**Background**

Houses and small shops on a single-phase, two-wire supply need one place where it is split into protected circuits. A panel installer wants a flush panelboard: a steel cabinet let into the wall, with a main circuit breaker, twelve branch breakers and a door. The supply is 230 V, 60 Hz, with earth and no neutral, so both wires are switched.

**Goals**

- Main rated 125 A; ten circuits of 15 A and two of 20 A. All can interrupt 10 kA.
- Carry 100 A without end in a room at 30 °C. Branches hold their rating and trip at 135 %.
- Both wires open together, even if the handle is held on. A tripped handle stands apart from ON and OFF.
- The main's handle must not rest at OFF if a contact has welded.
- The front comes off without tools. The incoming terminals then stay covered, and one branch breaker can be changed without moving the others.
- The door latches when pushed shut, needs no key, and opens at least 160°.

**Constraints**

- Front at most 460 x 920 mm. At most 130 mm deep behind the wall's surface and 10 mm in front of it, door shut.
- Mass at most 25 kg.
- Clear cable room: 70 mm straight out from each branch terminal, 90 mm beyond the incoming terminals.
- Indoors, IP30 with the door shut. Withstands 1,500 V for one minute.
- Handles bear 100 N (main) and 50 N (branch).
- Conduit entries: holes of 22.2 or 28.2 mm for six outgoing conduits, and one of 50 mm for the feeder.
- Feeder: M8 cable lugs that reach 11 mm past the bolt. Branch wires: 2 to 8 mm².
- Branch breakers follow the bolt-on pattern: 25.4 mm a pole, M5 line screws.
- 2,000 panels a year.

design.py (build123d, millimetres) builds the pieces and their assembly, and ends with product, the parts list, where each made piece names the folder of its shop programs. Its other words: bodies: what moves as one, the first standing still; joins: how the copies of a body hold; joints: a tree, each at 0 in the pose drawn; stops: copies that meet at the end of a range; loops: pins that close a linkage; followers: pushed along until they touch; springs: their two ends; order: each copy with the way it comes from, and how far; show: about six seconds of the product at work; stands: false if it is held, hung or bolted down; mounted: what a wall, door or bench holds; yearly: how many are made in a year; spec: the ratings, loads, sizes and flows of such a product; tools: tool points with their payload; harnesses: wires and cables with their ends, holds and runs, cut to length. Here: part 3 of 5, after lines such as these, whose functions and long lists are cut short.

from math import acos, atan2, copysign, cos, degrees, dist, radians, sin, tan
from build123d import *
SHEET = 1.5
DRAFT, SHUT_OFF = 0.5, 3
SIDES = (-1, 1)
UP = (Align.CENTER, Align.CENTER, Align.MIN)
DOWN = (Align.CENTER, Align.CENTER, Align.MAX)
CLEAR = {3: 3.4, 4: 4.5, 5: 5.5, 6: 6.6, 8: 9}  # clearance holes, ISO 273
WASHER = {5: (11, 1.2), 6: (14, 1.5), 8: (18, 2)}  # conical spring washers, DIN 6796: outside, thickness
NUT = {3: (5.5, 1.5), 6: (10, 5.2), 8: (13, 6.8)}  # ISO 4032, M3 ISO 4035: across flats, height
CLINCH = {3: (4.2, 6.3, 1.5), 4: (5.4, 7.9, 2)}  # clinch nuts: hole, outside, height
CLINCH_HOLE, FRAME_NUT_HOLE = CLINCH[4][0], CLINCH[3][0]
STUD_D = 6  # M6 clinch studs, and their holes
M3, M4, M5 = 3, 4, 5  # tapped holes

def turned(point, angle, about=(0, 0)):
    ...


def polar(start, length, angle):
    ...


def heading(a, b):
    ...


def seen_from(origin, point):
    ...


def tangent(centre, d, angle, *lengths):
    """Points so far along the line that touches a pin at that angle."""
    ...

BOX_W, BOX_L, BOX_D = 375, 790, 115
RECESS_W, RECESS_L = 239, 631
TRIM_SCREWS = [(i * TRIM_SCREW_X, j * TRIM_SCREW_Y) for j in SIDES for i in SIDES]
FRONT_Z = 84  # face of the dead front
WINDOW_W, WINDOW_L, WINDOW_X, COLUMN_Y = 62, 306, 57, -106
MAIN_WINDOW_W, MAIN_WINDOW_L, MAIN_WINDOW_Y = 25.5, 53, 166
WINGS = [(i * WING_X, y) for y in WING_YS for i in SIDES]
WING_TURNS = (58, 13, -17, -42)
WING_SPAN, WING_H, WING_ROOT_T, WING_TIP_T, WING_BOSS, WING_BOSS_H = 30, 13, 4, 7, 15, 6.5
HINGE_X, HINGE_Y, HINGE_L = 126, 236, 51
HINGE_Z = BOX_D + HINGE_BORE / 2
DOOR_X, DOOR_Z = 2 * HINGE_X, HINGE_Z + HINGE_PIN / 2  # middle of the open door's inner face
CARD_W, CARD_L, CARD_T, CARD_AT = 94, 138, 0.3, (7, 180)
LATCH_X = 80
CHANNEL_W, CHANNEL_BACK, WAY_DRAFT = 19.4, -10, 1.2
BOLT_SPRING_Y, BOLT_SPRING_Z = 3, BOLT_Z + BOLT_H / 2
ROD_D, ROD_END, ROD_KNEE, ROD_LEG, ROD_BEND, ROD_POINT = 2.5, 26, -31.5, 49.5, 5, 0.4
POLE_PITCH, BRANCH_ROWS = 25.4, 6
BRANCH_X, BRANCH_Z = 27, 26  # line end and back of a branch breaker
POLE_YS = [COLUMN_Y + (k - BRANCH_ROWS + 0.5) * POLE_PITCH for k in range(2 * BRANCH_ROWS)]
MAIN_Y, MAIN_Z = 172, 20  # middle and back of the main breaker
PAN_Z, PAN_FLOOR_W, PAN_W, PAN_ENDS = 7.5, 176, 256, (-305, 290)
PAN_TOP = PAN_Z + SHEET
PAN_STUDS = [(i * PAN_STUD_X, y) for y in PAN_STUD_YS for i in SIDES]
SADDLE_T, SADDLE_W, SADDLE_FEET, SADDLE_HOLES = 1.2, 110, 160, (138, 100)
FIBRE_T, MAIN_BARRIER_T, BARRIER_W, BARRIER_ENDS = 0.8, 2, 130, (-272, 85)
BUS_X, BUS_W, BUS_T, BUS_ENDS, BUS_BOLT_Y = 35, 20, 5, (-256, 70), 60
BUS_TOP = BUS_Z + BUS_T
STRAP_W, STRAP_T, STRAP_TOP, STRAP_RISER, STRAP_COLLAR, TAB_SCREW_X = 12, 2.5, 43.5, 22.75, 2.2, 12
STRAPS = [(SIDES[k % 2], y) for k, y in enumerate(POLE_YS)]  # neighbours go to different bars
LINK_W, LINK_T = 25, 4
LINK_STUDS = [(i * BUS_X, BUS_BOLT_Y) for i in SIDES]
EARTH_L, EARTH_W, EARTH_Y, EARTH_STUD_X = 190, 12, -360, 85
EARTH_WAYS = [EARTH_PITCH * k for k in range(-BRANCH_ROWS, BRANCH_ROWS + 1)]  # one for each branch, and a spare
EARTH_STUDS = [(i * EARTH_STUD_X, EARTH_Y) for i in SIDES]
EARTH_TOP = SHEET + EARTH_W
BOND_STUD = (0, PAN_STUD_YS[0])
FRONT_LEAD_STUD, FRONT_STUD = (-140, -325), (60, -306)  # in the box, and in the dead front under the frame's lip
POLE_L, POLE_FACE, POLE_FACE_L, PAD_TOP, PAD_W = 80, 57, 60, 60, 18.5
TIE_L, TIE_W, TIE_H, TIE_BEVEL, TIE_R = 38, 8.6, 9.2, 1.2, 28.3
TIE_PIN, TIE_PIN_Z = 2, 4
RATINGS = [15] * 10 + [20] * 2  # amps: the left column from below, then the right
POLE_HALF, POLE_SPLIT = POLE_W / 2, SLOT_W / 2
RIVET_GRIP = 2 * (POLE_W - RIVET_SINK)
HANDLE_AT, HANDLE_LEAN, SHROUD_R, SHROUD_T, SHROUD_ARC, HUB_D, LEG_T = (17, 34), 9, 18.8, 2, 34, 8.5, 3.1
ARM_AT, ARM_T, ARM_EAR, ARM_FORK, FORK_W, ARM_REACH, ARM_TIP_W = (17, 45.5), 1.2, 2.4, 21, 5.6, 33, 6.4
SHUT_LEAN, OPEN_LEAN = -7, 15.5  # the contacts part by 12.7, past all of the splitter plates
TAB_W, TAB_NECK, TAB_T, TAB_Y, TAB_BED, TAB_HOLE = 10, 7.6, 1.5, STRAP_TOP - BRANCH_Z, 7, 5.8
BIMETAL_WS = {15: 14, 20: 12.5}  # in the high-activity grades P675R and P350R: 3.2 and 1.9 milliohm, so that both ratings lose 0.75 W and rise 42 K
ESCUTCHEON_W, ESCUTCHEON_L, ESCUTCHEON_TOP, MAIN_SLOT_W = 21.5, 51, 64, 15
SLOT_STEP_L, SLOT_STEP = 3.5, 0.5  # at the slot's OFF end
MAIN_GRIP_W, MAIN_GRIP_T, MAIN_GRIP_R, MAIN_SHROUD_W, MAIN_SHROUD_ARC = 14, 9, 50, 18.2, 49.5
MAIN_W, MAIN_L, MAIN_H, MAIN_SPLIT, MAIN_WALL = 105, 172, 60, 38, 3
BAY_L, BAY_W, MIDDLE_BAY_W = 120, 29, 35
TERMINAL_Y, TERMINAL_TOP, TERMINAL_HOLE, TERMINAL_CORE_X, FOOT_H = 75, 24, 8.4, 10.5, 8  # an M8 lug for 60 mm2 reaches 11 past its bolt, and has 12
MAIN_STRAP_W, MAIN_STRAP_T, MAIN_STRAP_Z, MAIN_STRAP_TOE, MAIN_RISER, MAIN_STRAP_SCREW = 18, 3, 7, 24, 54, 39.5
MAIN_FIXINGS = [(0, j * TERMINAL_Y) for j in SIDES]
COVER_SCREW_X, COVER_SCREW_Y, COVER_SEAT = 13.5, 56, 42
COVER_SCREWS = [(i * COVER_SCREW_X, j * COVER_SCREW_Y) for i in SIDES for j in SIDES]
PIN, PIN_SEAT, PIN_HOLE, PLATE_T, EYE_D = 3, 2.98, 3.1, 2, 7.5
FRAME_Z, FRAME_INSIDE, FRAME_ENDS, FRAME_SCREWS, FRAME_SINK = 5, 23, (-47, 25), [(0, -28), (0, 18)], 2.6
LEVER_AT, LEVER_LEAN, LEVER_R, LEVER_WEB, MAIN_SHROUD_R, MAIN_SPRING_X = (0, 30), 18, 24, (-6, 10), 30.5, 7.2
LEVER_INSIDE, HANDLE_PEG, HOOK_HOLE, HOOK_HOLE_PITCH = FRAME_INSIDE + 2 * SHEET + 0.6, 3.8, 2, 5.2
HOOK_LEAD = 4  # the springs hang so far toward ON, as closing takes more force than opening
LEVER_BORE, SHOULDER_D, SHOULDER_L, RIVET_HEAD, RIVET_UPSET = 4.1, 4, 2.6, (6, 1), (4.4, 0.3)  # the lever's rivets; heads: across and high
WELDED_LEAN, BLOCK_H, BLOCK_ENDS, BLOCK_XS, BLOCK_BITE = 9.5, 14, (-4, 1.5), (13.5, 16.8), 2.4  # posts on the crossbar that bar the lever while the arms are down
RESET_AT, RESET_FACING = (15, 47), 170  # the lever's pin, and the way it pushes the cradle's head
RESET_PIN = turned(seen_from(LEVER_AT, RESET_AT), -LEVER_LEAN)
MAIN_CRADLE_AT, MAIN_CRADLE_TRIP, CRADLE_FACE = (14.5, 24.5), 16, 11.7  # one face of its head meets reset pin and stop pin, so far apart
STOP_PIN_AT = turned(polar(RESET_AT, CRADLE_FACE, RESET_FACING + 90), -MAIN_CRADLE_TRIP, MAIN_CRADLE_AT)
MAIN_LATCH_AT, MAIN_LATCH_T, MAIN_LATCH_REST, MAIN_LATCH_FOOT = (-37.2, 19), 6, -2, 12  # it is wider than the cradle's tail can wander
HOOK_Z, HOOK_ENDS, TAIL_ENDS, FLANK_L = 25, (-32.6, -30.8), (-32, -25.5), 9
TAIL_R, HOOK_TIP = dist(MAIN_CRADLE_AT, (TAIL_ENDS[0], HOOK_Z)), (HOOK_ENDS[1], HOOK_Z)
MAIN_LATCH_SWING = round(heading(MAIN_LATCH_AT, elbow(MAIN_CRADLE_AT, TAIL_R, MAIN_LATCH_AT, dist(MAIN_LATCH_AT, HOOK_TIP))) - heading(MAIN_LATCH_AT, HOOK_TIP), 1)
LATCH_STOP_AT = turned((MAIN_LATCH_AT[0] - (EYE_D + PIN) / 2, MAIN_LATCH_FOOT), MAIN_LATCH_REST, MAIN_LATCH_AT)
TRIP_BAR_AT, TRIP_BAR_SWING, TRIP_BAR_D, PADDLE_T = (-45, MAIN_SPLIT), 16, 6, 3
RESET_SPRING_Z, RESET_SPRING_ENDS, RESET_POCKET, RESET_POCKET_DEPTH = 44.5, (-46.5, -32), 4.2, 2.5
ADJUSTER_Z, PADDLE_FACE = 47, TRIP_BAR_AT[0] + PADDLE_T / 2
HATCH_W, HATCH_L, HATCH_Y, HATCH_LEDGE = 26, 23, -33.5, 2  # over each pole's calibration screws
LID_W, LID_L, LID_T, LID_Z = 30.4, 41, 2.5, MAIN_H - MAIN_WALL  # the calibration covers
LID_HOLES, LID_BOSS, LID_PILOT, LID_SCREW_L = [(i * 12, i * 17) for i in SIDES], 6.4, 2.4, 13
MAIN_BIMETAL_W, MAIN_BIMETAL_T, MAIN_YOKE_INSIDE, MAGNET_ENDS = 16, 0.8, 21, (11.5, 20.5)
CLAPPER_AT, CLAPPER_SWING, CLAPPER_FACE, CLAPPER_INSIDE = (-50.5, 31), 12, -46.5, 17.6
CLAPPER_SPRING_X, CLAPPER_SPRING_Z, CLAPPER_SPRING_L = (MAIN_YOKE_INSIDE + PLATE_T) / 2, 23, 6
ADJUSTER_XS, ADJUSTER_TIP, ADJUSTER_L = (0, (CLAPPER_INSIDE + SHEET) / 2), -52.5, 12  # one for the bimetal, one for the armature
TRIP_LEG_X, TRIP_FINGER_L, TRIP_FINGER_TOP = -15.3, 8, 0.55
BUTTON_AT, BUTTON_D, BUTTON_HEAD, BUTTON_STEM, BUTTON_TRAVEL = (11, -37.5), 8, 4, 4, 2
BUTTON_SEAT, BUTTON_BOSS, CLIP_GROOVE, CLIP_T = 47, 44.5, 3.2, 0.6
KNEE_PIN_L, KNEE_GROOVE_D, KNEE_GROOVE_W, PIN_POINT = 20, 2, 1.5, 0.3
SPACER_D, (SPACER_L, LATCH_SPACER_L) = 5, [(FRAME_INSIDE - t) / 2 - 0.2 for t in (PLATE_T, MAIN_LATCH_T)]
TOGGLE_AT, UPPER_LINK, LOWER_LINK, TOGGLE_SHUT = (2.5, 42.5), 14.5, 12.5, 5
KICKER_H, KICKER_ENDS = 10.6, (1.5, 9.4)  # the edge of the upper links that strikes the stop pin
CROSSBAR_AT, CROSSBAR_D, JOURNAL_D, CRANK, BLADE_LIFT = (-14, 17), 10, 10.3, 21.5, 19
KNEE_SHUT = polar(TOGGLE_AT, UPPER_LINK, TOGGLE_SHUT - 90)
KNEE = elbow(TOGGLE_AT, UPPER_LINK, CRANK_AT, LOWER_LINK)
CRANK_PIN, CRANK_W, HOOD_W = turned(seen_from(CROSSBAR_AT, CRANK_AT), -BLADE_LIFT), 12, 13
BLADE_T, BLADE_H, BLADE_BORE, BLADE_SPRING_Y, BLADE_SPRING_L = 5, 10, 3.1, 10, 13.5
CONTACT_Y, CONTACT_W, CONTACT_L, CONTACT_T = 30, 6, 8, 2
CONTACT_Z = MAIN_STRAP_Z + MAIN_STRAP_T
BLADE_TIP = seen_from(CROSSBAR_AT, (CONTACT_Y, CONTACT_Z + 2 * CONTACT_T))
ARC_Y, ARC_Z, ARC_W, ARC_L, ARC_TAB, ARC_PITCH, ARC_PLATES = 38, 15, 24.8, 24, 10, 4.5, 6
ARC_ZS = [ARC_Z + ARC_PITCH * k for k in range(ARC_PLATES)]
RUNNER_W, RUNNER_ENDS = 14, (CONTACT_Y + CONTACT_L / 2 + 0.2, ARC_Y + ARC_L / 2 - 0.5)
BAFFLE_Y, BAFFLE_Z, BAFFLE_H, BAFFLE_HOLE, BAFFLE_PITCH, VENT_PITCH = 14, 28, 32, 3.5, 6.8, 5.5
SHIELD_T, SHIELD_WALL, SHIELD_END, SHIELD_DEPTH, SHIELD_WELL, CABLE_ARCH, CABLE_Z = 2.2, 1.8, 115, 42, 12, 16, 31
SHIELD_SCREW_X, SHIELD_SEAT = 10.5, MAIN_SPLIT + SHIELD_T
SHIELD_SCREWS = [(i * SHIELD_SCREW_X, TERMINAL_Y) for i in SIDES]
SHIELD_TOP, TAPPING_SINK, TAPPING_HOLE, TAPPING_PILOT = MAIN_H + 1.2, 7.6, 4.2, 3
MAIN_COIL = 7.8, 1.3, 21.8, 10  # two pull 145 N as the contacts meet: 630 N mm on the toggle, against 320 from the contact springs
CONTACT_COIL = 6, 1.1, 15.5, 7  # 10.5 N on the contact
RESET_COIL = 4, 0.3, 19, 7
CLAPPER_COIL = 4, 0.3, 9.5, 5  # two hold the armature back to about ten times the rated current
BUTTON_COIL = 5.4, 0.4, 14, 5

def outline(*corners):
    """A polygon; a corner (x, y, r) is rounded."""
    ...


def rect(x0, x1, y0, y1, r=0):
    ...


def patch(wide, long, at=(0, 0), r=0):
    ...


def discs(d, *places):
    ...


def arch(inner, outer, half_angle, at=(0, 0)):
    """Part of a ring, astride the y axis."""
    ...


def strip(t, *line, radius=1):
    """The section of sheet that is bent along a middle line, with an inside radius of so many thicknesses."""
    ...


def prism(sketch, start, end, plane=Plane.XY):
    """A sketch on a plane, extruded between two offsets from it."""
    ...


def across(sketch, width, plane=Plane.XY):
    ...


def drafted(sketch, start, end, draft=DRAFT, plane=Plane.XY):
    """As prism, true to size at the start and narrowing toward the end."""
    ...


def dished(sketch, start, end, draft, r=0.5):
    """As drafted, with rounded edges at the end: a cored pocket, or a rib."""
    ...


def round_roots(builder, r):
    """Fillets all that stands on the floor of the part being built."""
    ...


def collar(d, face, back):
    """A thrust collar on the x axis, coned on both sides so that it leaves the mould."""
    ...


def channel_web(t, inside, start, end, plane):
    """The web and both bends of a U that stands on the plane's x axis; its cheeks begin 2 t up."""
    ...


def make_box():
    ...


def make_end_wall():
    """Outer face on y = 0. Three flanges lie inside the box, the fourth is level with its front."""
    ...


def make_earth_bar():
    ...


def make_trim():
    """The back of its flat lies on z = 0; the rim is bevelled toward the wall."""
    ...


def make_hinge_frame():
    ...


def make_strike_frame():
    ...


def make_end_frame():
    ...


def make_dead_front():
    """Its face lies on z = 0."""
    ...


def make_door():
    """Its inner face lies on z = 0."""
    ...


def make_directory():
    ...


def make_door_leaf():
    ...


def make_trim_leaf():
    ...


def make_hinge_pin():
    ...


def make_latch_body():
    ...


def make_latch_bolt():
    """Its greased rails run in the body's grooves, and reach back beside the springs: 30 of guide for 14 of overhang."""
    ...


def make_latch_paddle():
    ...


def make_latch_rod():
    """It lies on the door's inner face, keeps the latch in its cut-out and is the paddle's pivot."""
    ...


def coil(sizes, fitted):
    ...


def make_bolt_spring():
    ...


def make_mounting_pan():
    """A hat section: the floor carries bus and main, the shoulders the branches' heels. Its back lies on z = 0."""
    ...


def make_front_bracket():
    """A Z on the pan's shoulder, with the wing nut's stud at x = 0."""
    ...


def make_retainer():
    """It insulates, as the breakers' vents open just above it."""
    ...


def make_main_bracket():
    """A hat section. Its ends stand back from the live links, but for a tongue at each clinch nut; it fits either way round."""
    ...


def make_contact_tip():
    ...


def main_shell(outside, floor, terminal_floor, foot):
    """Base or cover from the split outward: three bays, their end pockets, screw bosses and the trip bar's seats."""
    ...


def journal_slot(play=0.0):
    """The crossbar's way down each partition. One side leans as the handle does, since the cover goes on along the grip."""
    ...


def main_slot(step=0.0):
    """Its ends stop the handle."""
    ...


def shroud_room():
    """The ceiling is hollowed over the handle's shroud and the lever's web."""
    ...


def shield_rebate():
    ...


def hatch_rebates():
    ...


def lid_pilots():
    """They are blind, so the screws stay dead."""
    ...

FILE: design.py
def make_main_cover():
    ceiling, poles = MAIN_H - MAIN_WALL, (-BUS_X, BUS_X)
    stop_y, stop_z = turned((CROSSBAR_AT[0] + 40, CROSSBAR_AT[1] + BLADE_H / 2), BLADE_LIFT, CROSSBAR_AT)
    shutters = [patch(MAIN_STRAP_W + 0.2, MAIN_WALL - 0.2, (x, j * (BAY_L + MAIN_WALL) / 2)) for x in poles for j in SIDES]
    arc_vents = [patch(3, 8, (x + VENT_PITCH * k, BAY_L / 2 + 1)) for x in poles for k in (-1, 0, 1)]
    button_well = (BUTTON_D + 0.6, MAIN_H - BUTTON_HEAD - BUTTON_TRAVEL), (BUTTON_COIL[0] + 0.8, BUTTON_SEAT), (BUTTON_STEM + 0.6, BUTTON_BOSS)
    with BuildPart() as journal_caps:  # wedges that fill the partitions' slots, and keep the arcs' gas from the mechanism
        add([drafted(patch(MAIN_WALL, BAY_L, (i * (MIDDLE_BAY_W + MAIN_WALL) / 2, 0)), MAIN_SPLIT, CROSSBAR_AT[1] + 3.5) for i in SIDES])
        add(across(journal_slot(0.1) - discs(JOURNAL_D, CROSSBAR_AT), MAIN_W, Plane.YZ), mode=Mode.INTERSECT)
    with BuildSketch() as lid_bosses:  # each runs into its bay's wall
        with Locations(*[(x, HATCH_Y) for x in poles]):
            add([discs(LID_BOSS, *LID_HOLES), *[rect(x, copysign(BAY_W / 2 + 1, x), y - LID_BOSS / 2, y + LID_BOSS / 2) for x, y in LID_HOLES]])
    with BuildPart() as arm_stops:  # the opening arms land flat on them
        add([drafted(rect(x - 4, x + 4, stop_y - 5, stop_y), ceiling, stop_z - 3) for x in poles])
        split(bisect_by=Plane((0, stop_y, stop_z)).rotated((BLADE_LIFT, 0, 0)))
    with BuildPart() as cover:
        add(main_shell(MAIN_H, ceiling, MAIN_H, MAIN_H))
        add(drafted(patch(ESCUTCHEON_W, ESCUTCHEON_L, (0, MAIN_WINDOW_Y - MAIN_Y), 0.8), MAIN_H, ESCUTCHEON_TOP, 2))
        add([drafted(patch(BAY_W + 2, LID_L + 2 * MAIN_WALL, (x, HATCH_Y)), ceiling, ceiling - HATCH_LEDGE, SHUT_OFF) for x in poles])
        add([drafted(boss, ceiling, ceiling - LID_SCREW_L - 0.5) for boss in lid_bosses.faces()])
        add([shroud_room(), shield_rebate(), *hatch_rebates(), lid_pilots()], mode=Mode.SUBTRACT)
        add([drafted(patch(HATCH_W, HATCH_L, (x, HATCH_Y), 1), ceiling - HATCH_LEDGE, MAIN_H) for x in poles], mode=Mode.SUBTRACT)
        add([drafted(main_slot(), ESCUTCHEON_TOP, ceiling - 1), drafted(main_slot(SLOT_STEP_L), ESCUTCHEON_TOP, ESCUTCHEON_TOP - SLOT_STEP)], mode=Mode.SUBTRACT)
        add([journal_caps.part, arm_stops.part])
        add([drafted(rect(x - BAY_W / 2 - 1, x + BAY_W / 2 + 1, stop_y - 3.6, stop_y - 0.6), ceiling, MAIN_SPLIT + 1) for x in poles])  # these brace them
        add([drafted(shutter, MAIN_SPLIT, TERMINAL_TOP + 0.2) for shutter in shutters])
        add([drafted(vent, TERMINAL_TOP, ceiling - 8) for vent in arc_vents], mode=Mode.SUBTRACT)
        add([drafted(discs(8, *COVER_SCREWS[::3]), MAIN_SPLIT, MAIN_SPLIT - 1.4, 20), drafted(discs(14, BUTTON_AT), ceiling, BUTTON_BOSS)])
        add([drafted(discs(d, BUTTON_AT), MAIN_H, floor) for d, floor in button_well], mode=Mode.SUBTRACT)
        for d, start in ((TAPPING_SINK, MAIN_H), (TAPPING_HOLE, MAIN_SPLIT - 2)):
            add(drafted(discs(d, *COVER_SCREWS), start, COVER_SEAT), mode=Mode.SUBTRACT)
    return cover.part


def make_terminal_shield():
    """A hood, face down, over the feeder's lugs, which stay live when the main is off. It also keeps the arc's gas from the dead front."""
    mouth, half, poles = MAIN_L / 2 + 0.5, BAY_W / 2, (-BUS_X, BUS_X)
    crown = SHIELD_TOP - CABLE_Z - CABLE_ARCH / 2
    arch_side = [(CABLE_ARCH / 2, crown, CABLE_ARCH / 2 - 0.5), (CABLE_ARCH / 2 + 1.5, SHIELD_DEPTH + 1)]
    with BuildPart() as shield:
        for x in poles:  # one U round each lug
            add(drafted(rect(x - half - SHIELD_WALL, x + half + SHIELD_WALL, mouth - 6, SHIELD_END, 3 + SHIELD_WALL), SHIELD_T, SHIELD_DEPTH))
            add(drafted(rect(x - half - 0.4, x + half + 0.4, 0, SHIELD_END - SHIELD_WALL + 0.4, 3.4), SHIELD_DEPTH, 0), mode=Mode.SUBTRACT)
        add(drafted(patch(2 * MAIN_W, 2 * (mouth + 0.4)), SHIELD_DEPTH, 0), mode=Mode.SUBTRACT)
        with BuildSketch(Plane.XZ.offset(-mouth)):
            with GridLocations(2 * BUS_X, 0, 2, 1):
                add(outline(*arch_side, *[(-x, *rest) for x, *rest in arch_side[::-1]]))
        extrude(amount=mouth - SHIELD_END, mode=Mode.SUBTRACT)
        add(drafted(rect(-MAIN_W / 2, MAIN_W / 2, BAY_L / 2 + 0.5, SHIELD_END + 1.5, 3), 0, SHIELD_T, 1))
        add(dished(discs(SHIELD_WELL, *SHIELD_SCREWS), SHIELD_T, SHIELD_TOP - MAIN_SPLIT, DRAFT, 1.5))
        round_roots(shield, 0.5)
        add(dished(discs(TAPPING_SINK + 0.4, *SHIELD_SCREWS), 0, SHIELD_TOP - SHIELD_SEAT, DRAFT, 0.45), mode=Mode.SUBTRACT)
        with Locations(*SHIELD_SCREWS):
            Hole(TAPPING_HOLE / 2)
    return shield.part


def shroud_sides():
    return drafted(patch(MAIN_SHROUD_W, 2 * MAIN_SHROUD_R), 15, MAIN_SHROUD_R + 1, SHUT_OFF)


def make_main_handle():
    """Upright, about the lever's pivot. It sits astride the lever's web, on a peg; the cover keeps it there."""
    seat, under, (back, front) = LEVER_R + PLATE_T, MAIN_SHROUD_R - 2.5, LEVER_WEB
    with BuildPart() as hook_pockets:
        add([drafted(patch(10, 8.4, (i * (MAIN_SPRING_X + 0.9), HOOK_LEAD), 1), seat, seat + 2.2, 3) for i in SIDES])
        add(across(discs(2 * (MAIN_SHROUD_R - 1.8), (0, 0)), MAIN_W, Plane.YZ), mode=Mode.INTERSECT)
    with BuildPart() as handle:
        with BuildSketch(Plane.YZ):
            add(arch(under, MAIN_SHROUD_R, MAIN_SHROUD_ARC))
            Polygon((back - 2.5, seat - 1.5), (front + 2.5, seat - 1.5), (front + 2.8, seat), (0, under + 1), (back - 3, under), align=None)
        extrude(amount=MAIN_SHROUD_W, both=True)
        add(shroud_sides(), mode=Mode.INTERSECT)
        add([drafted(rect(-MAIN_SHROUD_W, MAIN_SHROUD_W, back - 0.1, front + 0.1), seat - 4, seat), hook_pockets.part], mode=Mode.SUBTRACT)
        add(drafted(discs(HANDLE_PEG, (0, 0)), seat, LEVER_R, 1))
        add(drafted(patch(MAIN_GRIP_W + 0.2, MAIN_GRIP_T + 0.1), under + 0.5, MAIN_GRIP_R))
        fillet(handle.edges().group_by(Axis.Z)[-1], 1)
    return handle.part

def make_main_frame():
    low, notch = FRAME_Z + 2 * SHEET, CROSSBAR_D / 2 + 0.6
    (y, z), (start, end), (front, top) = CROSSBAR_AT, FRAME_ENDS, [v + 3.5 for v in STOP_PIN_AT]
    with BuildSketch() as cheek:
        add(outline((start, low), (end, low), (end, 21, 4), (front, 30, 4), (front, top, 3.5), (front - 6, top, 3), (5, 35), (-5, 35, 3),
                    (y + notch, 26), (y + notch, z - notch, 5), (y - notch, z - notch, 5), (y - notch, 25, 2), (start, 25, 4)))
        add(discs(PIN_SEAT, LEVER_AT, MAIN_CRADLE_AT, MAIN_LATCH_AT, STOP_PIN_AT, LATCH_STOP_AT), mode=Mode.SUBTRACT)
    with BuildPart() as frame:
        add(channel_web(SHEET, FRAME_INSIDE, -end, -start, Plane((0, 0, FRAME_Z), (1, 0, 0), (0, -1, 0))))
        for i in SIDES:
            add(prism(cheek.sketch, i * FRAME_INSIDE / 2, i * (FRAME_INSIDE / 2 + SHEET), Plane.YZ))
        with Locations(*FRAME_SCREWS):
            Hole(FRAME_NUT_HOLE / 2)
    return frame.part


def make_main_lever():
    """An inverted U over the frame. The springs hook into its web; its pin resets the cradle.

    If a contact has welded, its toes land on the crossbar's posts: the handle can't be brought to OFF, and springs back to ON.
    Its rivets are greased, as are the toggle's pins, the stop pin and the crossbar's journals.
    """
    inside, (back, front), root, (y, z) = LEVER_INSIDE, LEVER_WEB, LEVER_R - PLATE_T, RESET_PIN
    tip, sole = seen_from(LEVER_AT, (CROSSBAR_AT[0] + BLOCK_ENDS[1] - BLOCK_BITE, CROSSBAR_AT[1] + BLOCK_H))
    toe = [(*turned(point, -WELDED_LEAN), r) for point, r in (((tip, sole + 4), 2), ((tip, sole), 0.3), ((-5, sole), 1))]
    with BuildSketch() as cheek:
        add(outline((-4.5, -5, 4), (3.5, -5, 4), (y + 5, z - 2.5, 3), (y + 3.5, z + 4, 3), (front, 19, 2), (front, root), (back, root), (back, 12, 3), *toe))
        add(discs(LEVER_BORE, (0, 0)), mode=Mode.SUBTRACT)
        add(discs(PIN_SEAT, RESET_PIN), mode=Mode.SUBTRACT)
    with BuildPart() as lever:
        add(channel_web(PLATE_T, inside, back, front, Plane((0, 0, LEVER_R + PLATE_T), (1, 0, 0), (0, 1, 0))))
        for i in SIDES:
            add(prism(cheek.sketch, i * inside / 2, i * (inside / 2 + PLATE_T), Plane.YZ))
        Hole(HANDLE_PEG / 2 + 0.1)
        with Locations((0, HOOK_LEAD)):
            with GridLocations(2 * MAIN_SPRING_X, HOOK_HOLE_PITCH, 2, 2):
                Hole(HOOK_HOLE / 2)
    return lever.part


def make_lever_rivet(upset=True):
    """The lever turns on its shoulder, which is drawn against the frame's cheek at z = 0 as its shank is upset inside."""
    (head, high), (spread, low) = RIVET_HEAD, RIVET_UPSET
    with BuildPart() as rivet:
        Cylinder(SHOULDER_D / 2, SHOULDER_L, align=DOWN)
        with Locations((0, 0, -SHOULDER_L)):
            Cylinder(head / 2, high, align=DOWN)
        Cylinder(PIN / 2, SHEET, align=UP)
        with Locations((0, 0, SHEET)):
            Cylinder(*((spread / 2, low) if upset else (PIN / 2, low * (spread / PIN)**2)), align=UP)
    return rivet.part


def make_main_cradle(stock=0.0):
    """It carries the toggle's upper pivot; its instep stops the knee, and its ground tail is latched.

    When it has tripped, its head lies on the stop pin and stops the handle half way, and the flank of its tail holds the latch open.
    """
    (tip, neck), (y, z), low, eye = TAIL_ENDS, MAIN_CRADLE_AT, HOOK_Z - FLANK_L, EYE_D / 2
    instep, toe = tangent(KNEE_SHUT, EYE_D, 45, 6, -6.1)
    brow, throat = tangent(RESET_AT, PIN, RESET_FACING, -2, CRADLE_FACE + 1.4)
    with BuildPart() as cradle:
        with BuildSketch(Plane.YZ):
            add(outline((tip - 1, HOOK_Z + stock), (tip - 1, low), (neck - 0.5, low, 2), (-8.5, 35, 4), (*instep, 3), (*toe, 2),
                        (y - eye, z - eye, 3.6), (y + eye, z - eye, 3.6), (y + eye, z + 6, 3), (*throat, 1.6), (*brow, 1),
                        (-4, 47, 4), (-20, 35, 4), (neck, HOOK_Z + stock, 1.5)))
            add(discs(2 * TAIL_R, MAIN_CRADLE_AT), mode=Mode.INTERSECT)
            add(discs(PIN_HOLE, MAIN_CRADLE_AT, TOGGLE_AT), mode=Mode.SUBTRACT)
        extrude(amount=PLATE_T / 2, both=True)
    return cradle.part


def main_latch_blank(stock=0.0):
    """Its ground hook lies over the cradle's tail, its nose against the trip bar's finger; both are greased, and the hook lets go even dry.

    Above the hook its face follows the tail's arc. The tripped cradle so holds it open, with the nose over the finger, until the handle has reset it.
    """
    (root, tip), nose, z, mouth = HOOK_ENDS, MAIN_SPLIT - 0.35, RESET_SPRING_Z, RESET_SPRING_ENDS[1] - RESET_POCKET_DEPTH
    back, foot, finger = MAIN_LATCH_AT[0] - EYE_D / 2, MAIN_LATCH_FOOT - 2.5, TRIP_BAR_AT[0] + TRIP_FINGER_L + 0.05
    with BuildPart() as latch:
        with BuildSketch(Plane.YZ):
            add(outline((back, foot, 1.5), (back + 5, foot, 1.5), (root - 0.6, 17, 3), (root, HOOK_Z - stock), (tip + 2, HOOK_Z - stock), (tip + 4, 33),
                        (-30.6, 39.5, 2), (-29.8, z - 1.5, 2), (-29.8, z + 3.2, 1), (mouth, z + 3.2), (mouth, 41, 1), (finger, 40), (finger, nose),
                        (-33.5, nose), (-33.5, 35.6, 1), (back, 23, 3)))
            add(discs(2 * TAIL_R, turned(MAIN_CRADLE_AT, -MAIN_LATCH_SWING, MAIN_LATCH_AT)), mode=Mode.SUBTRACT)
            add(discs(PIN_HOLE, MAIN_LATCH_AT), mode=Mode.SUBTRACT)
        extrude(amount=MAIN_LATCH_T / 2, both=True)
    return latch.part


def make_main_latch():
    """The reset spring stands in a drilled pocket."""
    floor, r = RESET_SPRING_ENDS[1], RESET_POCKET / 2
    with BuildPart() as latch:
        add(main_latch_blank())
        with BuildSketch(Plane.XY.offset(RESET_SPRING_Z)):
            add(outline((0, floor - RESET_POCKET_DEPTH), (r, floor - RESET_POCKET_DEPTH), (r, floor), (0, floor + 0.6 * r)))
        revolve(axis=Axis((0, 0, RESET_SPRING_Z), (0, 1, 0)), mode=Mode.SUBTRACT)
    return latch.part


def toggle_link(long, hole, *lobes):
    """From its upper pin along +y."""
    with BuildPart() as link:
        with BuildSketch(Plane.YZ):
            with Locations((long / 2, 0)):
                SlotCenterToCenter(long, EYE_D)
            for lobe in lobes:
                add(lobe)
            add(discs(hole, (0, 0), (long, 0)), mode=Mode.SUBTRACT)
        extrude(amount=PLATE_T / 2, both=True)
    return link.part


def make_upper_link():
    """When the freed cradle has swung 4 degrees, its kicker strikes the stop pin, and the toggle is forced to fold."""
    (start, end), eye = KICKER_ENDS, EYE_D / 2
    kicker = outline((UPPER_LINK, 0), (UPPER_LINK, eye), (end + 0.6, eye, 1.5), (end, KICKER_H, 1), (start, KICKER_H, 1), polar((0, 0), eye - 0.1, 150))
    return toggle_link(UPPER_LINK, PIN_SEAT, kicker)


def make_lower_link():
    return toggle_link(LOWER_LINK, PIN_HOLE)


def make_knee_pin():
    """The loops of the main springs lie in its grooves."""
    with BuildPart() as pin:
        Cylinder(PIN / 2, KNEE_PIN_L)
        chamfer(pin.edges().filter_by(GeomType.CIRCLE), PIN_POINT)
        with BuildSketch(Plane.XZ):
            with Locations(*[(KNEE_GROOVE_D / 2, i * MAIN_SPRING_X) for i in SIDES]):
                Rectangle(PIN, KNEE_GROOVE_W, align=(Align.MIN, Align.CENTER))
        revolve(mode=Mode.SUBTRACT)
    return pin.part


def pin_sleeve(long):
    with BuildPart() as spacer:
        Cylinder(SPACER_D / 2, long, align=UP)
        Hole(PIN_HOLE / 2)
    return spacer.part


def make_spacer():
    return pin_sleeve(SPACER_L)


def make_latch_spacer():
    return pin_sleeve(LATCH_SPACER_L)


def hood(pole, side):
    """The outside of a crossbar's hood, above (side 1) or below the axis."""
    reach = BLADE_H / 2 + (BLADE_SPRING_L + 2.5 if side > 0 else 0.5)
    return drafted(rect(pole * BUS_X - HOOD_W / 2, pole * BUS_X + HOOD_W / 2, -6, BLADE_SPRING_Y + 6, 1.5), 0, side * reach, SHUT_OFF)


def crossbar_moulding():
    """About its axis, arms level: a forked crank in the middle, a post under each toe of the lever, and at each end a hood for an arm and its contact spring."""
    (y, z), top, poles = CRANK_PIN, BLADE_H / 2, (-BUS_X, BUS_X)
    crank = outline((1, -4.5), (y + 3.9, z - 4.3, 3.5), (y + 4.1, 0), (y + 3.9, z + 4, 3.8), (1, 4))
    prongs = [rect(i * (PLATE_T / 2 + 0.2), i * CRANK_W / 2, 0, 2 * y) for i in SIDES]
    with BuildPart() as bar:
        add([drafted(prong, 0, side * CROSSBAR_D) for prong in prongs for side in SIDES])
        add(across(crank, 2 * CRANK_W, Plane.YZ), mode=Mode.INTERSECT)
        add(across(discs(CROSSBAR_D, (0, 0)), 2 * BUS_X, Plane.YZ))
        add([collar(CROSSBAR_D + 7, i * (BUS_X - BAY_W / 2 + 0.55), i * (BUS_X - BAY_W / 2 + 3)) for i in SIDES])  # they also screen the journals
        add([drafted(rect(*[i * x for x in BLOCK_XS], *BLOCK_ENDS), 0, BLOCK_H) for i in SIDES])
        add([hood(i, side) for i in SIDES for side in SIDES])
        add([prism(outline((3, -7), (17, -7), (17, 6)), x - 7, x + 7, Plane.YZ) for x in poles], mode=Mode.SUBTRACT)  # the way to the crank's pin
        add([drafted(rect(x - 2.75, x + 2.75, -10, 20), -top - 1, top) for x in poles], mode=Mode.SUBTRACT)
        add([drafted(rect(x - 2.6, x + 2.6, -2, 20), top - 1, top + 3.6) for x in poles], mode=Mode.SUBTRACT)  # room for the arms to give
        add(drafted(discs(CONTACT_COIL[0] + 0.7, *[(x, BLADE_SPRING_Y) for x in poles]), -top - 1, top + BLADE_SPRING_L), mode=Mode.SUBTRACT)
    return bar.part


def make_crossbar():
    floor = BUS_X - HOOD_W / 2 - 0.5
    with BuildPart() as bar:
        add(crossbar_moulding())
        with BuildSketch():  # blind seats for the arms' pins
            for i in SIDES:
                add(outline((i * (floor - 1), 0), (i * floor, PIN / 2), (i * MAIN_W, PIN / 2), (i * MAIN_W, 0)))
        revolve(axis=Axis.X, mode=Mode.SUBTRACT)
        add(across(discs(PIN, CRANK_PIN), 2 * CRANK_W, Plane.YZ), mode=Mode.SUBTRACT)
    return bar.part


def make_main_arm():
    top, (y, z) = BLADE_H / 2, BLADE_TIP
    with BuildPart() as arm:
        with BuildSketch(Plane.YZ):
            add(outline((-9, -top, 2), (y - 14, -top), (y - 7, z), (y + 5, z), (y + 5, top, 3), (-9, top, 1)))
            add(discs(BLADE_BORE, (0, 0)), mode=Mode.SUBTRACT)
        extrude(amount=BLADE_T / 2, both=True)
    return arm.part


def make_main_contact():
    with BuildPart() as contact:
        Box(CONTACT_W, CONTACT_L, CONTACT_T, align=UP)
    return contact.part


def make_main_terminal():
    """A Z: its pad takes an M8 cable lug, its foot the fixed contact."""
    mid = MAIN_STRAP_T / 2
    foot, pad = MAIN_STRAP_Z + mid, TERMINAL_TOP - mid
    with BuildPart() as terminal:
        with BuildSketch(Plane.YZ):
            add(strip(MAIN_STRAP_T, (MAIN_STRAP_TOE, foot), (MAIN_RISER + mid, foot), (MAIN_RISER + mid, pad), (TERMINAL_Y + 9, pad)))
        extrude(amount=MAIN_STRAP_W / 2, both=True)
        with Locations((0, TERMINAL_Y)):
            Hole(TERMINAL_HOLE / 2)
        with Locations((0, MAIN_STRAP_SCREW)):
            Hole(M4 / 2)
    return terminal.part


def make_main_heater():
    """The load terminal: the same Z in resistance alloy. Its 0.33 milliohm give the bimetal 5 W at the rated current."""
    return make_main_terminal()


def make_main_bimetal():
    """Copper-cored grade 200R10, welded to the heater's riser; at 70 W/mK it is nearly as warm at its tip as at its root.

    It moves 0.019 for each K of the heater: 1.6 or more at 135 %, where the latch needs 1.2 and the screw's gap is set to take the rest.
    """
    with BuildPart() as bimetal:
        add(across(rect(-MAIN_RISER, MAIN_BIMETAL_T - MAIN_RISER, CONTACT_Z + MAIN_STRAP_T, ADJUSTER_Z + 3), MAIN_BIMETAL_W, Plane.YZ))
    return bimetal.part


def make_main_yoke():
    """A U round the riser. Each cheek has a pole face, a peg for an armature spring and an eye for the armature's pin."""
    back, low, seat, z = -MAIN_RISER - MAIN_STRAP_T - PLATE_T, MAIN_STRAP_Z, CLAPPER_FACE - CLAPPER_SPRING_L, CLAPPER_SPRING_Z
    root, front, top = back + 2 * PLATE_T, CLAPPER_AT[0] + 3.5, CLAPPER_AT[1] + 4.2
    toe, tip = (turned((CLAPPER_FACE, end), -CLAPPER_SWING, CLAPPER_AT) for end in MAGNET_ENDS)
    with BuildSketch() as cheek:
        add(outline((root, low), (toe[0], low, 1), toe, (*tip, 0.8), (seat, tip[1], 0.6), (seat, z - 1), (seat + 2, z - 1, 0.8), (seat + 2, z + 1, 0.8),
                    (seat, z + 1), (seat, z + 3, 0.6), (front, z + 5, 2), (front, top, 3.5), (root - 1, top, 2), (root - 1, z - 4, 1), (root, z - 5)))
        add(discs(PIN_SEAT, CLAPPER_AT), mode=Mode.SUBTRACT)
    with BuildPart() as yoke:
        add(channel_web(PLATE_T, MAIN_YOKE_INSIDE, low, TERMINAL_TOP - 2 * MAIN_STRAP_T, Plane((0, back, 0))))
        for i in SIDES:
            add(prism(cheek.sketch, i * MAIN_YOKE_INSIDE / 2, i * (MAIN_YOKE_INSIDE / 2 + PLATE_T), Plane.YZ))
    return yoke.part


def make_main_armature():
    """A clapper on two ears. As the yoke pulls it in, the tail of one ear strikes a screw in the trip bar."""
    (y, z), root, tail, neck = CLAPPER_AT, CLAPPER_FACE - SHEET, ADJUSTER_TIP - 1.8, CLAPPER_INSIDE / 2 - SHEET
    low, top, shoulder = z - 3.5, z + 3.5, CLAPPER_SPRING_Z + 2.5
    plain = outline((root, low), (root, top), (y - 4, top, 3), (y - 4, low, 3))
    tailed = outline((root, low), (root, top), (y, top + 2, 2), (tail, ADJUSTER_Z - 3, 2), (tail, ADJUSTER_Z + 3.5, 1), (tail - 3.5, ADJUSTER_Z + 3.5, 1),
                     (tail - 3.5, ADJUSTER_Z - 4, 3), (y - 4, top + 1, 3), (y - 4, low, 3))
    with BuildSketch() as plate:
        add([rect(-13.5, 13.5, MAGNET_ENDS[0], shoulder, 1), rect(-neck, neck, shoulder, top)])
        add(discs(low - shoulder, *[(i * neck, (low + shoulder) / 2) for i in SIDES]), mode=Mode.SUBTRACT)  # bend reliefs
    with BuildPart() as armature:
        add(prism(plate.sketch, -CLAPPER_FACE, -CLAPPER_FACE - SHEET, Plane.XZ))
        add(channel_web(SHEET, CLAPPER_INSIDE, low, top, Plane((0, CLAPPER_FACE + SHEET, 0), (-1, 0, 0))))
        for i, ear in zip(SIDES, (plain, tailed)):
            add(prism(ear, i * CLAPPER_INSIDE / 2, i * (CLAPPER_INSIDE / 2 + SHEET), Plane.YZ))
        add(across(discs(PIN_HOLE, CLAPPER_AT), MAIN_YOKE_INSIDE, Plane.YZ), mode=Mode.SUBTRACT)
    return armature.part


def make_trip_bar():
    """About its axis: a paddle for each pole; in the middle the latch's finger, the spring's cup, the button's lug and a leg to rest on."""
    screw, spring, floor = ADJUSTER_Z - MAIN_SPLIT, RESET_SPRING_Z - MAIN_SPLIT, TRIP_BAR_AT[0] - RESET_SPRING_ENDS[0]
    left, right = ADJUSTER_XS[0] - 4.5, ADJUSTER_XS[1] + 4.3
    screws = [(i * BUS_X + x, screw) for i in SIDES for x in ADJUSTER_XS]
    with BuildSketch() as traps:  # for the calibration screws' nuts
        with Locations(*screws):
            RegularPolygon(NUT[3][0] / 2 + 0.1, 6, major_radius=False, rotation=30)
    with BuildPart() as bar:
        add(prism(discs(TRIP_BAR_D, (0, 0)), left - BUS_X, BUS_X + right, Plane.YZ))
        chamfer(bar.edges().filter_by(GeomType.CIRCLE), 1.2)
        with BuildSketch(Plane.XZ):
            add([rect(-3.8, 3.8, 0, spring + 3.8, 3.5) + rect(-3.8, 3.8, 0, spring), rect(TRIP_LEG_X - 1.6, TRIP_LEG_X + 1.6, -9, 0, 1)])
            add([rect(x + left, x + right, 0, screw + 5, 2) for x in (-BUS_X, BUS_X)])
        extrude(amount=PADDLE_T / 2, both=True)
        for x, reach in ((0, TRIP_FINGER_L), (BUTTON_AT[0], 10)):
            add(drafted(rect(x - 3, x + 3, -2, TRIP_FINGER_TOP), 0, -reach, plane=Plane.XZ))
        add(drafted(discs(RESET_POCKET + 2.8, (0, spring)), 0, floor + 1.5, 3, Plane.XZ))
        add(drafted(discs(RESET_POCKET + 0.8, (0, spring)), -PADDLE_T / 2, floor, 7, Plane.XZ), mode=Mode.SUBTRACT)
        add([collar(TRIP_BAR_D + 3, i * (BUS_X - BAY_W / 2 + 0.35), i * (BUS_X - BAY_W / 2 + 1.9)) for i in SIDES])
        add([prism(traps.sketch, 0, PADDLE_T, Plane.XZ), across(discs(CLEAR[3], *screws), PADDLE_T, Plane.XZ)], mode=Mode.SUBTRACT)
    return bar.part


def make_trip_button():
    """Push to trip; it lies behind the dead front."""
    head, stem, groove = BUTTON_D / 2, BUTTON_STEM / 2, CLIP_GROOVE / 2
    tip, under, over, neck = MAIN_SPLIT + TRIP_FINGER_TOP, BUTTON_BOSS - CLIP_T, BUTTON_BOSS + 0.05, MAIN_H - BUTTON_HEAD
    with BuildPart() as button:
        with BuildSketch(Plane.XZ):
            add(outline((0, tip), (stem, tip, 1.6), (stem, under), (groove, under), (groove, over), (stem, over), (stem, neck),
                        (head, neck), (head, MAIN_H, 0.8), (0, MAIN_H)))
        revolve()
    return button.part


def make_arc_runner():
    """It lies behind the fixed contact, and draws the arc's foot off the silver and under the plates."""
    start, end = RUNNER_ENDS
    half = [(CONTACT_W / 2 + 1, start, 1), (RUNNER_W / 2, MAIN_STRAP_SCREW - 2, 2), (RUNNER_W / 2, end, 2)]
    with BuildPart() as runner:
        with BuildSketch():
            add(outline(*half, *[(-x, y, r) for x, y, r in half[::-1]]))
        extrude(amount=SHEET)
        with Locations((0, MAIN_STRAP_SCREW)):
            Hole(CLEAR[5] / 2)  # clears the tip of the terminal's screw
    return runner.part


def make_arc_plate():
    with BuildPart() as plate:
        with BuildSketch():
            RectangleRounded(ARC_W, ARC_L, 1)
            RectangleRounded(ARC_W + 2 * SHEET, ARC_TAB, 0.5)
            add(outline((-4.5, -ARC_L), (4.5, -ARC_L), (4.5, -1, 2), (0, 6, 1), (-4.5, -1, 2)), mode=Mode.SUBTRACT)
        extrude(amount=SHEET)
    return plate.part


def make_arc_baffle():
    """It stands behind the plates and cools the gas on its way to the vents."""
    with BuildPart() as baffle:
        with BuildSketch(Plane.XZ):
            RectangleRounded(ARC_W, BAFFLE_H, 1)
            RectangleRounded(ARC_W + 2 * SHEET, ARC_TAB, 0.5)
            with GridLocations(BAFFLE_PITCH, BAFFLE_PITCH, 3, 4):
                Circle(BAFFLE_HOLE / 2, mode=Mode.SUBTRACT)
        extrude(amount=SHEET / 2, both=True)
    return baffle.part


def make_arc_cheek():
    front, back, top = -ARC_L / 2 - 2, BAY_L / 2 - ARC_Y - 0.6, MAIN_H - MAIN_WALL - 0.3
    with BuildPart() as cheek:
        with BuildSketch(Plane.YZ):
            add(outline((front, MAIN_WALL, 1), (back, MAIN_WALL, 1), (back, MAIN_SPLIT, 3), (back - 7, top, 1), (front, top, 1)))
            with Locations(*[(0, z + SHEET / 2) for z in ARC_ZS], Location((BAFFLE_Y, BAFFLE_Z), 90)):
                Rectangle(ARC_TAB - 0.08, SHEET, mode=Mode.SUBTRACT)
        extrude(amount=SHEET / 2, both=True)
    return cheek.part


MAIN_ANCHOR = polar(polar(LEVER_AT, LEVER_R + PLATE_T, 90 + LEVER_LEAN), HOOK_LEAD, LEVER_LEAN)
MAIN_SPRING_ENDS = polar(KNEE, KNEE_GROOVE_D / 2, heading(MAIN_ANCHOR, KNEE)), MAIN_ANCHOR


def make_main_spring():
    return coil(MAIN_COIL, dist(*MAIN_SPRING_ENDS))  # pulls, hooked on knee pin and lever


def make_contact_spring():
    return coil(CONTACT_COIL, BLADE_SPRING_L)


def make_reset_spring():
    return coil(RESET_COIL, RESET_SPRING_ENDS[1] - RESET_SPRING_ENDS[0])


def make_armature_spring():
    return coil(CLAPPER_COIL, CLAPPER_SPRING_L)


def make_button_spring():
    return coil(BUTTON_COIL, MAIN_H - BUTTON_HEAD - BUTTON_SEAT)


# ---------------------------------------------------------------- standard parts

def pan_screw(d, long, point=0.0):
    """ISO 7045, or with a point a tapping screw."""
    head, high = {2.9: (5.5, 2.4), 3: (5.6, 2.4), 3.5: (6.6, 2.9), 4: (8, 3.1), 5: (9.5, 3.7)}[d]
    tip = (0.1 * d, point) if point else (0.38 * d, 0.12 * d)
    with BuildPart() as screw:
        with BuildSketch(Plane.XZ):
            add(outline((0, -long), (tip[0], -long), (d / 2, tip[1] - long), (d / 2, 0), (head / 2, 0), (head / 2, high, 0.55 * high), (0, high)))
        revolve()
        for plane in (Plane.XZ, Plane.YZ):
            add(across(outline((-0.28 * head, high), (0, 0.35 * high), (0.28 * head, high)), 0.2 * d, plane), mode=Mode.SUBTRACT)
    return screw.part


def cap_screw(long):
    """ISO 4762, M8."""
    with BuildPart() as screw:
        Cylinder(4, long, align=DOWN)
        Cylinder(6.5, 8, align=UP)
        chamfer(screw.edges().group_by(Axis.Z)[0] + screw.edges().group_by(Axis.Z)[-1], 0.6)
        with BuildSketch(Plane.XY.offset(8)):
            RegularPolygon(3, 6, major_radius=False)
        extrude(amount=-4.4, mode=Mode.SUBTRACT)
    return screw.part


def button_screw(long):
    """ISO 7380, M3."""
    with BuildPart() as screw:
        with BuildSketch(Plane.XZ):
            with BuildLine():
                Polyline((1.2, 1.65), (0, 1.65), (0, -long), (1.15, -long), (1.5, 0.35 - long), (1.5, 0), (2.85, 0), (2.85, 0.25))
                RadiusArc((1.2, 1.65), (2.85, 0.25), 3.7)
            make_face()
        revolve()
        with BuildSketch(Plane.XY.offset(1.65)):
            RegularPolygon(1, 6, major_radius=False)
        extrude(amount=-1.1, mode=Mode.SUBTRACT)
    return screw.part


def set_screw(d, long):
    with BuildPart() as screw:
        Cylinder(d / 2, long, align=DOWN)
        chamfer(screw.edges().group_by(Axis.Z)[0], 0.12 * d)
        with BuildSketch():
            RegularPolygon(d / 4, 6, major_radius=False)
        extrude(amount=-0.39 * long, mode=Mode.SUBTRACT)
    return screw.part


def hex_nut(d):
    flats, high = NUT[d]
    with BuildPart() as nut:
        Cylinder(flats * 0.58, high, align=UP)
        chamfer(nut.edges().filter_by(GeomType.CIRCLE), 0.06 * flats)
        with BuildSketch():
            RegularPolygon(flats / 2, 6, major_radius=False)
        extrude(amount=high, mode=Mode.INTERSECT)
        Hole(d / 2)
    return nut.part


def spring_washer(d):
    """DIN 6796, pressed flat."""
    outside, t = WASHER[d]
    with BuildPart() as washer:
        Cylinder(outside / 2, t, align=UP)
        Hole(d / 2 + 0.2)
    return washer.part


def stud(long):
    with BuildPart() as part:
        Cylinder(STUD_D / 2, long, align=UP)
        chamfer(part.edges().group_by(Axis.Z)[-1], 0.6)
    return part.part


def dowel(long, d=PIN):
    with BuildPart() as pin:
        Cylinder(d / 2, long, align=UP)
        chamfer(pin.edges().filter_by(GeomType.CIRCLE), PIN_POINT)
    return pin.part


def spring_pin(d, long):
    """ISO 13337, as fitted."""
    with BuildPart() as pin:
        Cylinder(d / 2, long, align=DOWN)
        chamfer(pin.edges().filter_by(GeomType.CIRCLE), 0.06 * d)
        Hole(0.4 * d)
        extrude(rect(0, d, -0.12, 0.12), amount=-long, mode=Mode.SUBTRACT)
    return pin.part


def make_button_clip():
    """DIN 6799."""
    with BuildPart() as clip:
        with BuildSketch():
            Circle(3.5)
            Circle(CLIP_GROOVE / 2, mode=Mode.SUBTRACT)
            add(rect(0, 4, -1.3, 1.3), mode=Mode.SUBTRACT)
        extrude(amount=CLIP_T)
    return clip.part


def make_case_rivet():
    """DIN 7340, 2.5 x 0.3, as set: a flange at one end, the other rolled over."""
    with BuildPart() as part:
        Cylinder(1.25, RIVET_GRIP, align=DOWN)
        Cylinder(1.9, 0.3, align=UP)
        with Locations((0, 0, -RIVET_GRIP)):
            Cylinder(1.75, 0.5, align=DOWN)
        Hole(0.95)
    return part.part


def clinch_nut(d):
    hole, outside, high = CLINCH[d]
    with BuildPart() as nut:
        Cylinder(outside / 2, high, align=UP)
        Cylinder(hole / 2, 0.9, align=DOWN)
        Hole(d / 2)
    return nut.part


def make_wing_nut():
    """M6, cold-formed, with round wings that thicken toward their tips."""
    root, tip = 3.5, WING_SPAN / 2
    side = outline((root, 0.5), (8, 0.5, 5), (tip, 6.5, 5), (tip, WING_H, 3), (9.5, WING_H, 3), (6.5, WING_BOSS_H - 0.5, 2), (root, WING_BOSS_H - 0.5))
    plan = outline((root, -WING_ROOT_T / 2), (tip + 1, -WING_TIP_T / 2), (tip + 1, WING_TIP_T / 2), (root, WING_ROOT_T / 2))
    with BuildPart() as nut:
        add(across(side, WING_TIP_T, Plane.XZ))
        extrude(plan, amount=WING_H + 1, mode=Mode.INTERSECT)
        fillet([edge for edge in nut.edges() if abs(edge.center().Y) > 1 and edge.center().X > root + 0.1], 1.9)
        mirror(about=Plane.YZ)
        with BuildSketch(Plane.XZ):
            add(outline((0, 0), (WING_BOSS / 2, 0), (WING_BOSS / 2 - 1, WING_BOSS_H, 1.5), (0, WING_BOSS_H)))
        revolve()
        Hole(STUD_D / 2)
    return nut.part


# ---------------------------------------------------------------- places

OVER = Rot(180, 0, 0)
FACING = {1: Rot(0, 0, 0), -1: Rot(0, 0, 180)}
ALONG_X = {i: Rot(0, i * 90, 0) for i in SIDES}
ALONG_Y = {j: Rot(-j * 90, 0, 0) for j in SIDES}

LATCH = Pos(DOOR_X + LATCH_X, 0, DOOR_Z)
HINGES = [Pos(HINGE_X, j * HINGE_Y, HINGE_Z) for j in SIDES]
MAIN = Pos(0, MAIN_Y, MAIN_Z)
MAIN_POLES = [MAIN * Pos(i * BUS_X, 0, 0) for i in SIDES]
MAIN_ENDS = [pole * FACING[j] for j in SIDES for pole in MAIN_POLES]  # load ends, then line ends
BRANCHES = [Pos(0, y + POLE_PITCH / 2, BRANCH_Z) * FACING[i] * Pos(BRANCH_X, 0, 0) * Rot(90, 0, 0) for i in SIDES for y in POLE_YS[::2]]
POLES = [branch * Pos(0, 0, k * POLE_HALF) for branch in BRANCHES for k in SIDES]
POLE_AMPS = [amps for amps in RATINGS for _ in SIDES]
GRADED = {grade: [pole for pole, amps in zip(POLES, POLE_AMPS) if amps == grade] for grade in BIMETAL_WS}
HANDLE_OFF = Pos(*HANDLE_AT) * Rot(0, 0, -HANDLE_LEAN)
TIE_ENDS = [branch * HANDLE_OFF * Pos(0, TIE_R + TIE_PIN_Z) * end for branch in BRANCHES for end in (OVER, Location())]
ARM_OPEN, ARM_SHUT = (Pos(*ARM_AT) * Rot(0, 0, lean) for lean in (OPEN_LEAN, SHUT_LEAN))
TAB_SEATS = [Pos(i * TAB_SCREW_X, y, STRAP_TOP + TAB_T) for i in SIDES for y in POLE_YS]
RING_T = 1  # the earth leads' ring terminals
EARTH_SEATS = [Pos(*EARTH_STUDS[0], EARTH_TOP), Pos(*EARTH_STUDS[1], EARTH_TOP + RING_T), Pos(*BOND_STUD, PAN_TOP + RING_T)]
FRONT_LEAD_SEATS = [Pos(*FRONT_LEAD_STUD, SHEET + RING_T), Pos(*FRONT_STUD, FRONT_Z - SHEET - RING_T) * OVER]
M5_SEATS = [Pos(i * BUS_X, y, BUS_TOP + STRAP_T) for i, y in STRAPS] + TAB_SEATS
M6_SEATS = [Pos(*place, PAN_TOP) for place in PAN_STUDS] + EARTH_SEATS + [Pos(*place, BUS_TOP + LINK_T) for place in LINK_STUDS] + FRONT_LEAD_SEATS
TERMINAL_SEATS = [end * Pos(0, TERMINAL_Y, TERMINAL_TOP + t) for end, t in zip(MAIN_ENDS, (LINK_T, LINK_T, 0, 0))]


def pivot(point, angle=0, x=0):
    """A place in the main breaker, from its (y, z) and a turn about x."""
    return Pos(x, *point) * Rot(angle, 0, 0)


CROSSBAR_OPEN = pivot(CROSSBAR_AT, BLADE_LIFT)
ADJUSTERS = [pole * Pos(x, 0, ADJUSTER_Z) * ALONG_Y[1] for pole in MAIN_POLES for x in ADJUSTER_XS]
CLAPPER_SPRINGS = [pole * Pos(i * CLAPPER_SPRING_X, CLAPPER_FACE, CLAPPER_SPRING_Z) * ALONG_Y[-1] for pole in MAIN_POLES for i in SIDES]
BUTTON = MAIN * Pos(*BUTTON_AT)


def at(places, piece, shift=Location()):
    return [place * shift * piece for place in places]


def level(points, z):
    return [Pos(x, y, z) for x, y in points]


if __name__ == "__main__":
    tip, contact, nut, tapping = make_contact_tip(), make_main_contact(), hex_nut(6), pan_screw(3.5, 16, 2.8)
    assembly = Compound(children=[
        Location() * make_box(),  # Box-1
        *at([FACING[j] for j in (1, -1)], make_end_wall(), Pos(0, -BOX_L / 2)),  # End wall
        *at(level(PAN_STUDS + EARTH_STUDS, 0), stud(25)),  # Box stud

        *at(level(PAN_STUDS, PAN_Z - NUT[6][1]), nut),  # Levelling nut
        *at(M6_SEATS, spring_washer(6)),  # Stud washer
        *at(M6_SEATS, nut, Pos(0, 0, WASHER[6][1])),  # Stud nut
        Pos(0, EARTH_Y, SHEET) * make_earth_bar(),  # Earth bar-1
        *at([Pos(x, EARTH_Y, EARTH_TOP + 3.5) for x in EARTH_WAYS], set_screw(5, 10)),  # Earth terminal screw

        Pos(0, 0, BOX_D) * make_trim(),  # Trim-1
        Pos(RECESS_W / 2, 0, BOX_D) * make_hinge_frame(),  # Hinge frame-1
        FACING[-1] * Pos(RECESS_W / 2, 0, BOX_D) * make_strike_frame(),  # Strike frame-1
        *at([FACING[j] for j in SIDES], make_end_frame(), Pos(0, RECESS_L / 2, BOX_D)),  # End frame
        Pos(0, 0, FRONT_Z) * make_dead_front(),  # Dead front-1
        *at(level(TRIM_SCREWS, FRONT_Z - SHEET) + [MAIN * place for place in level(MAIN_FIXINGS, -MAIN_BARRIER_T - SADDLE_T)], clinch_nut(M4), OVER),  # Clinch nut
        *at(level(TRIM_SCREWS, FRONT_Z + SHEET), pan_screw(4, 8)),  # Trim screw
        *at([Pos(*place, FRONT_Z) * Rot(0, 0, turn) for place, turn in zip(WINGS, WING_TURNS)], make_wing_nut()),  # Wing nut
        Pos(DOOR_X, 0, DOOR_Z) * make_door(),  # Door-1
        Pos(DOOR_X, 0, DOOR_Z) * Pos(*CARD_AT) * make_directory(),  # Directory-1
        *at(HINGES, make_trim_leaf()),  # Trim leaf
        *at(HINGES, make_door_leaf()),  # Door leaf
        *at(HINGES, make_hinge_pin(), ALONG_Y[1]),  # Hinge pin
        LATCH * make_latch_body(),  # Latch body-1
        LATCH * make_latch_bolt(),  # Latch bolt-1
        LATCH * make_latch_paddle(),  # Latch paddle-1
        LATCH * Pos(0, 0, ROD_D / 2) * make_latch_rod(),  # Latch rod-1
        *at([LATCH * Pos(CHANNEL_BACK, j * BOLT_SPRING_Y, BOLT_SPRING_Z) for j in SIDES], make_bolt_spring(), ALONG_X[1]),  # Bolt spring

        Pos(0, 0, PAN_Z) * make_mounting_pan(),  # Mounting pan-1
        *at([Pos(x, y, BRANCH_Z) * FACING[1 if x > 0 else -1] for x, y in WINGS], make_front_bracket()),  # Front bracket
        *at(level(WINGS, FRONT_Z - 2 * SHEET) + [Pos(*BOND_STUD, PAN_Z), Pos(*FRONT_LEAD_STUD), Pos(*FRONT_STUD, FRONT_Z) * OVER], stud(12)),  # Short stud
        *at([Pos(0, COLUMN_Y, BRANCH_Z) * FACING[i] for i in SIDES], make_retainer(), Pos(BRANCH_X + POLE_L, 0)),  # Retainer
        Pos(0, MAIN_Y, PAN_TOP) * make_main_bracket(),  # Main bracket-1
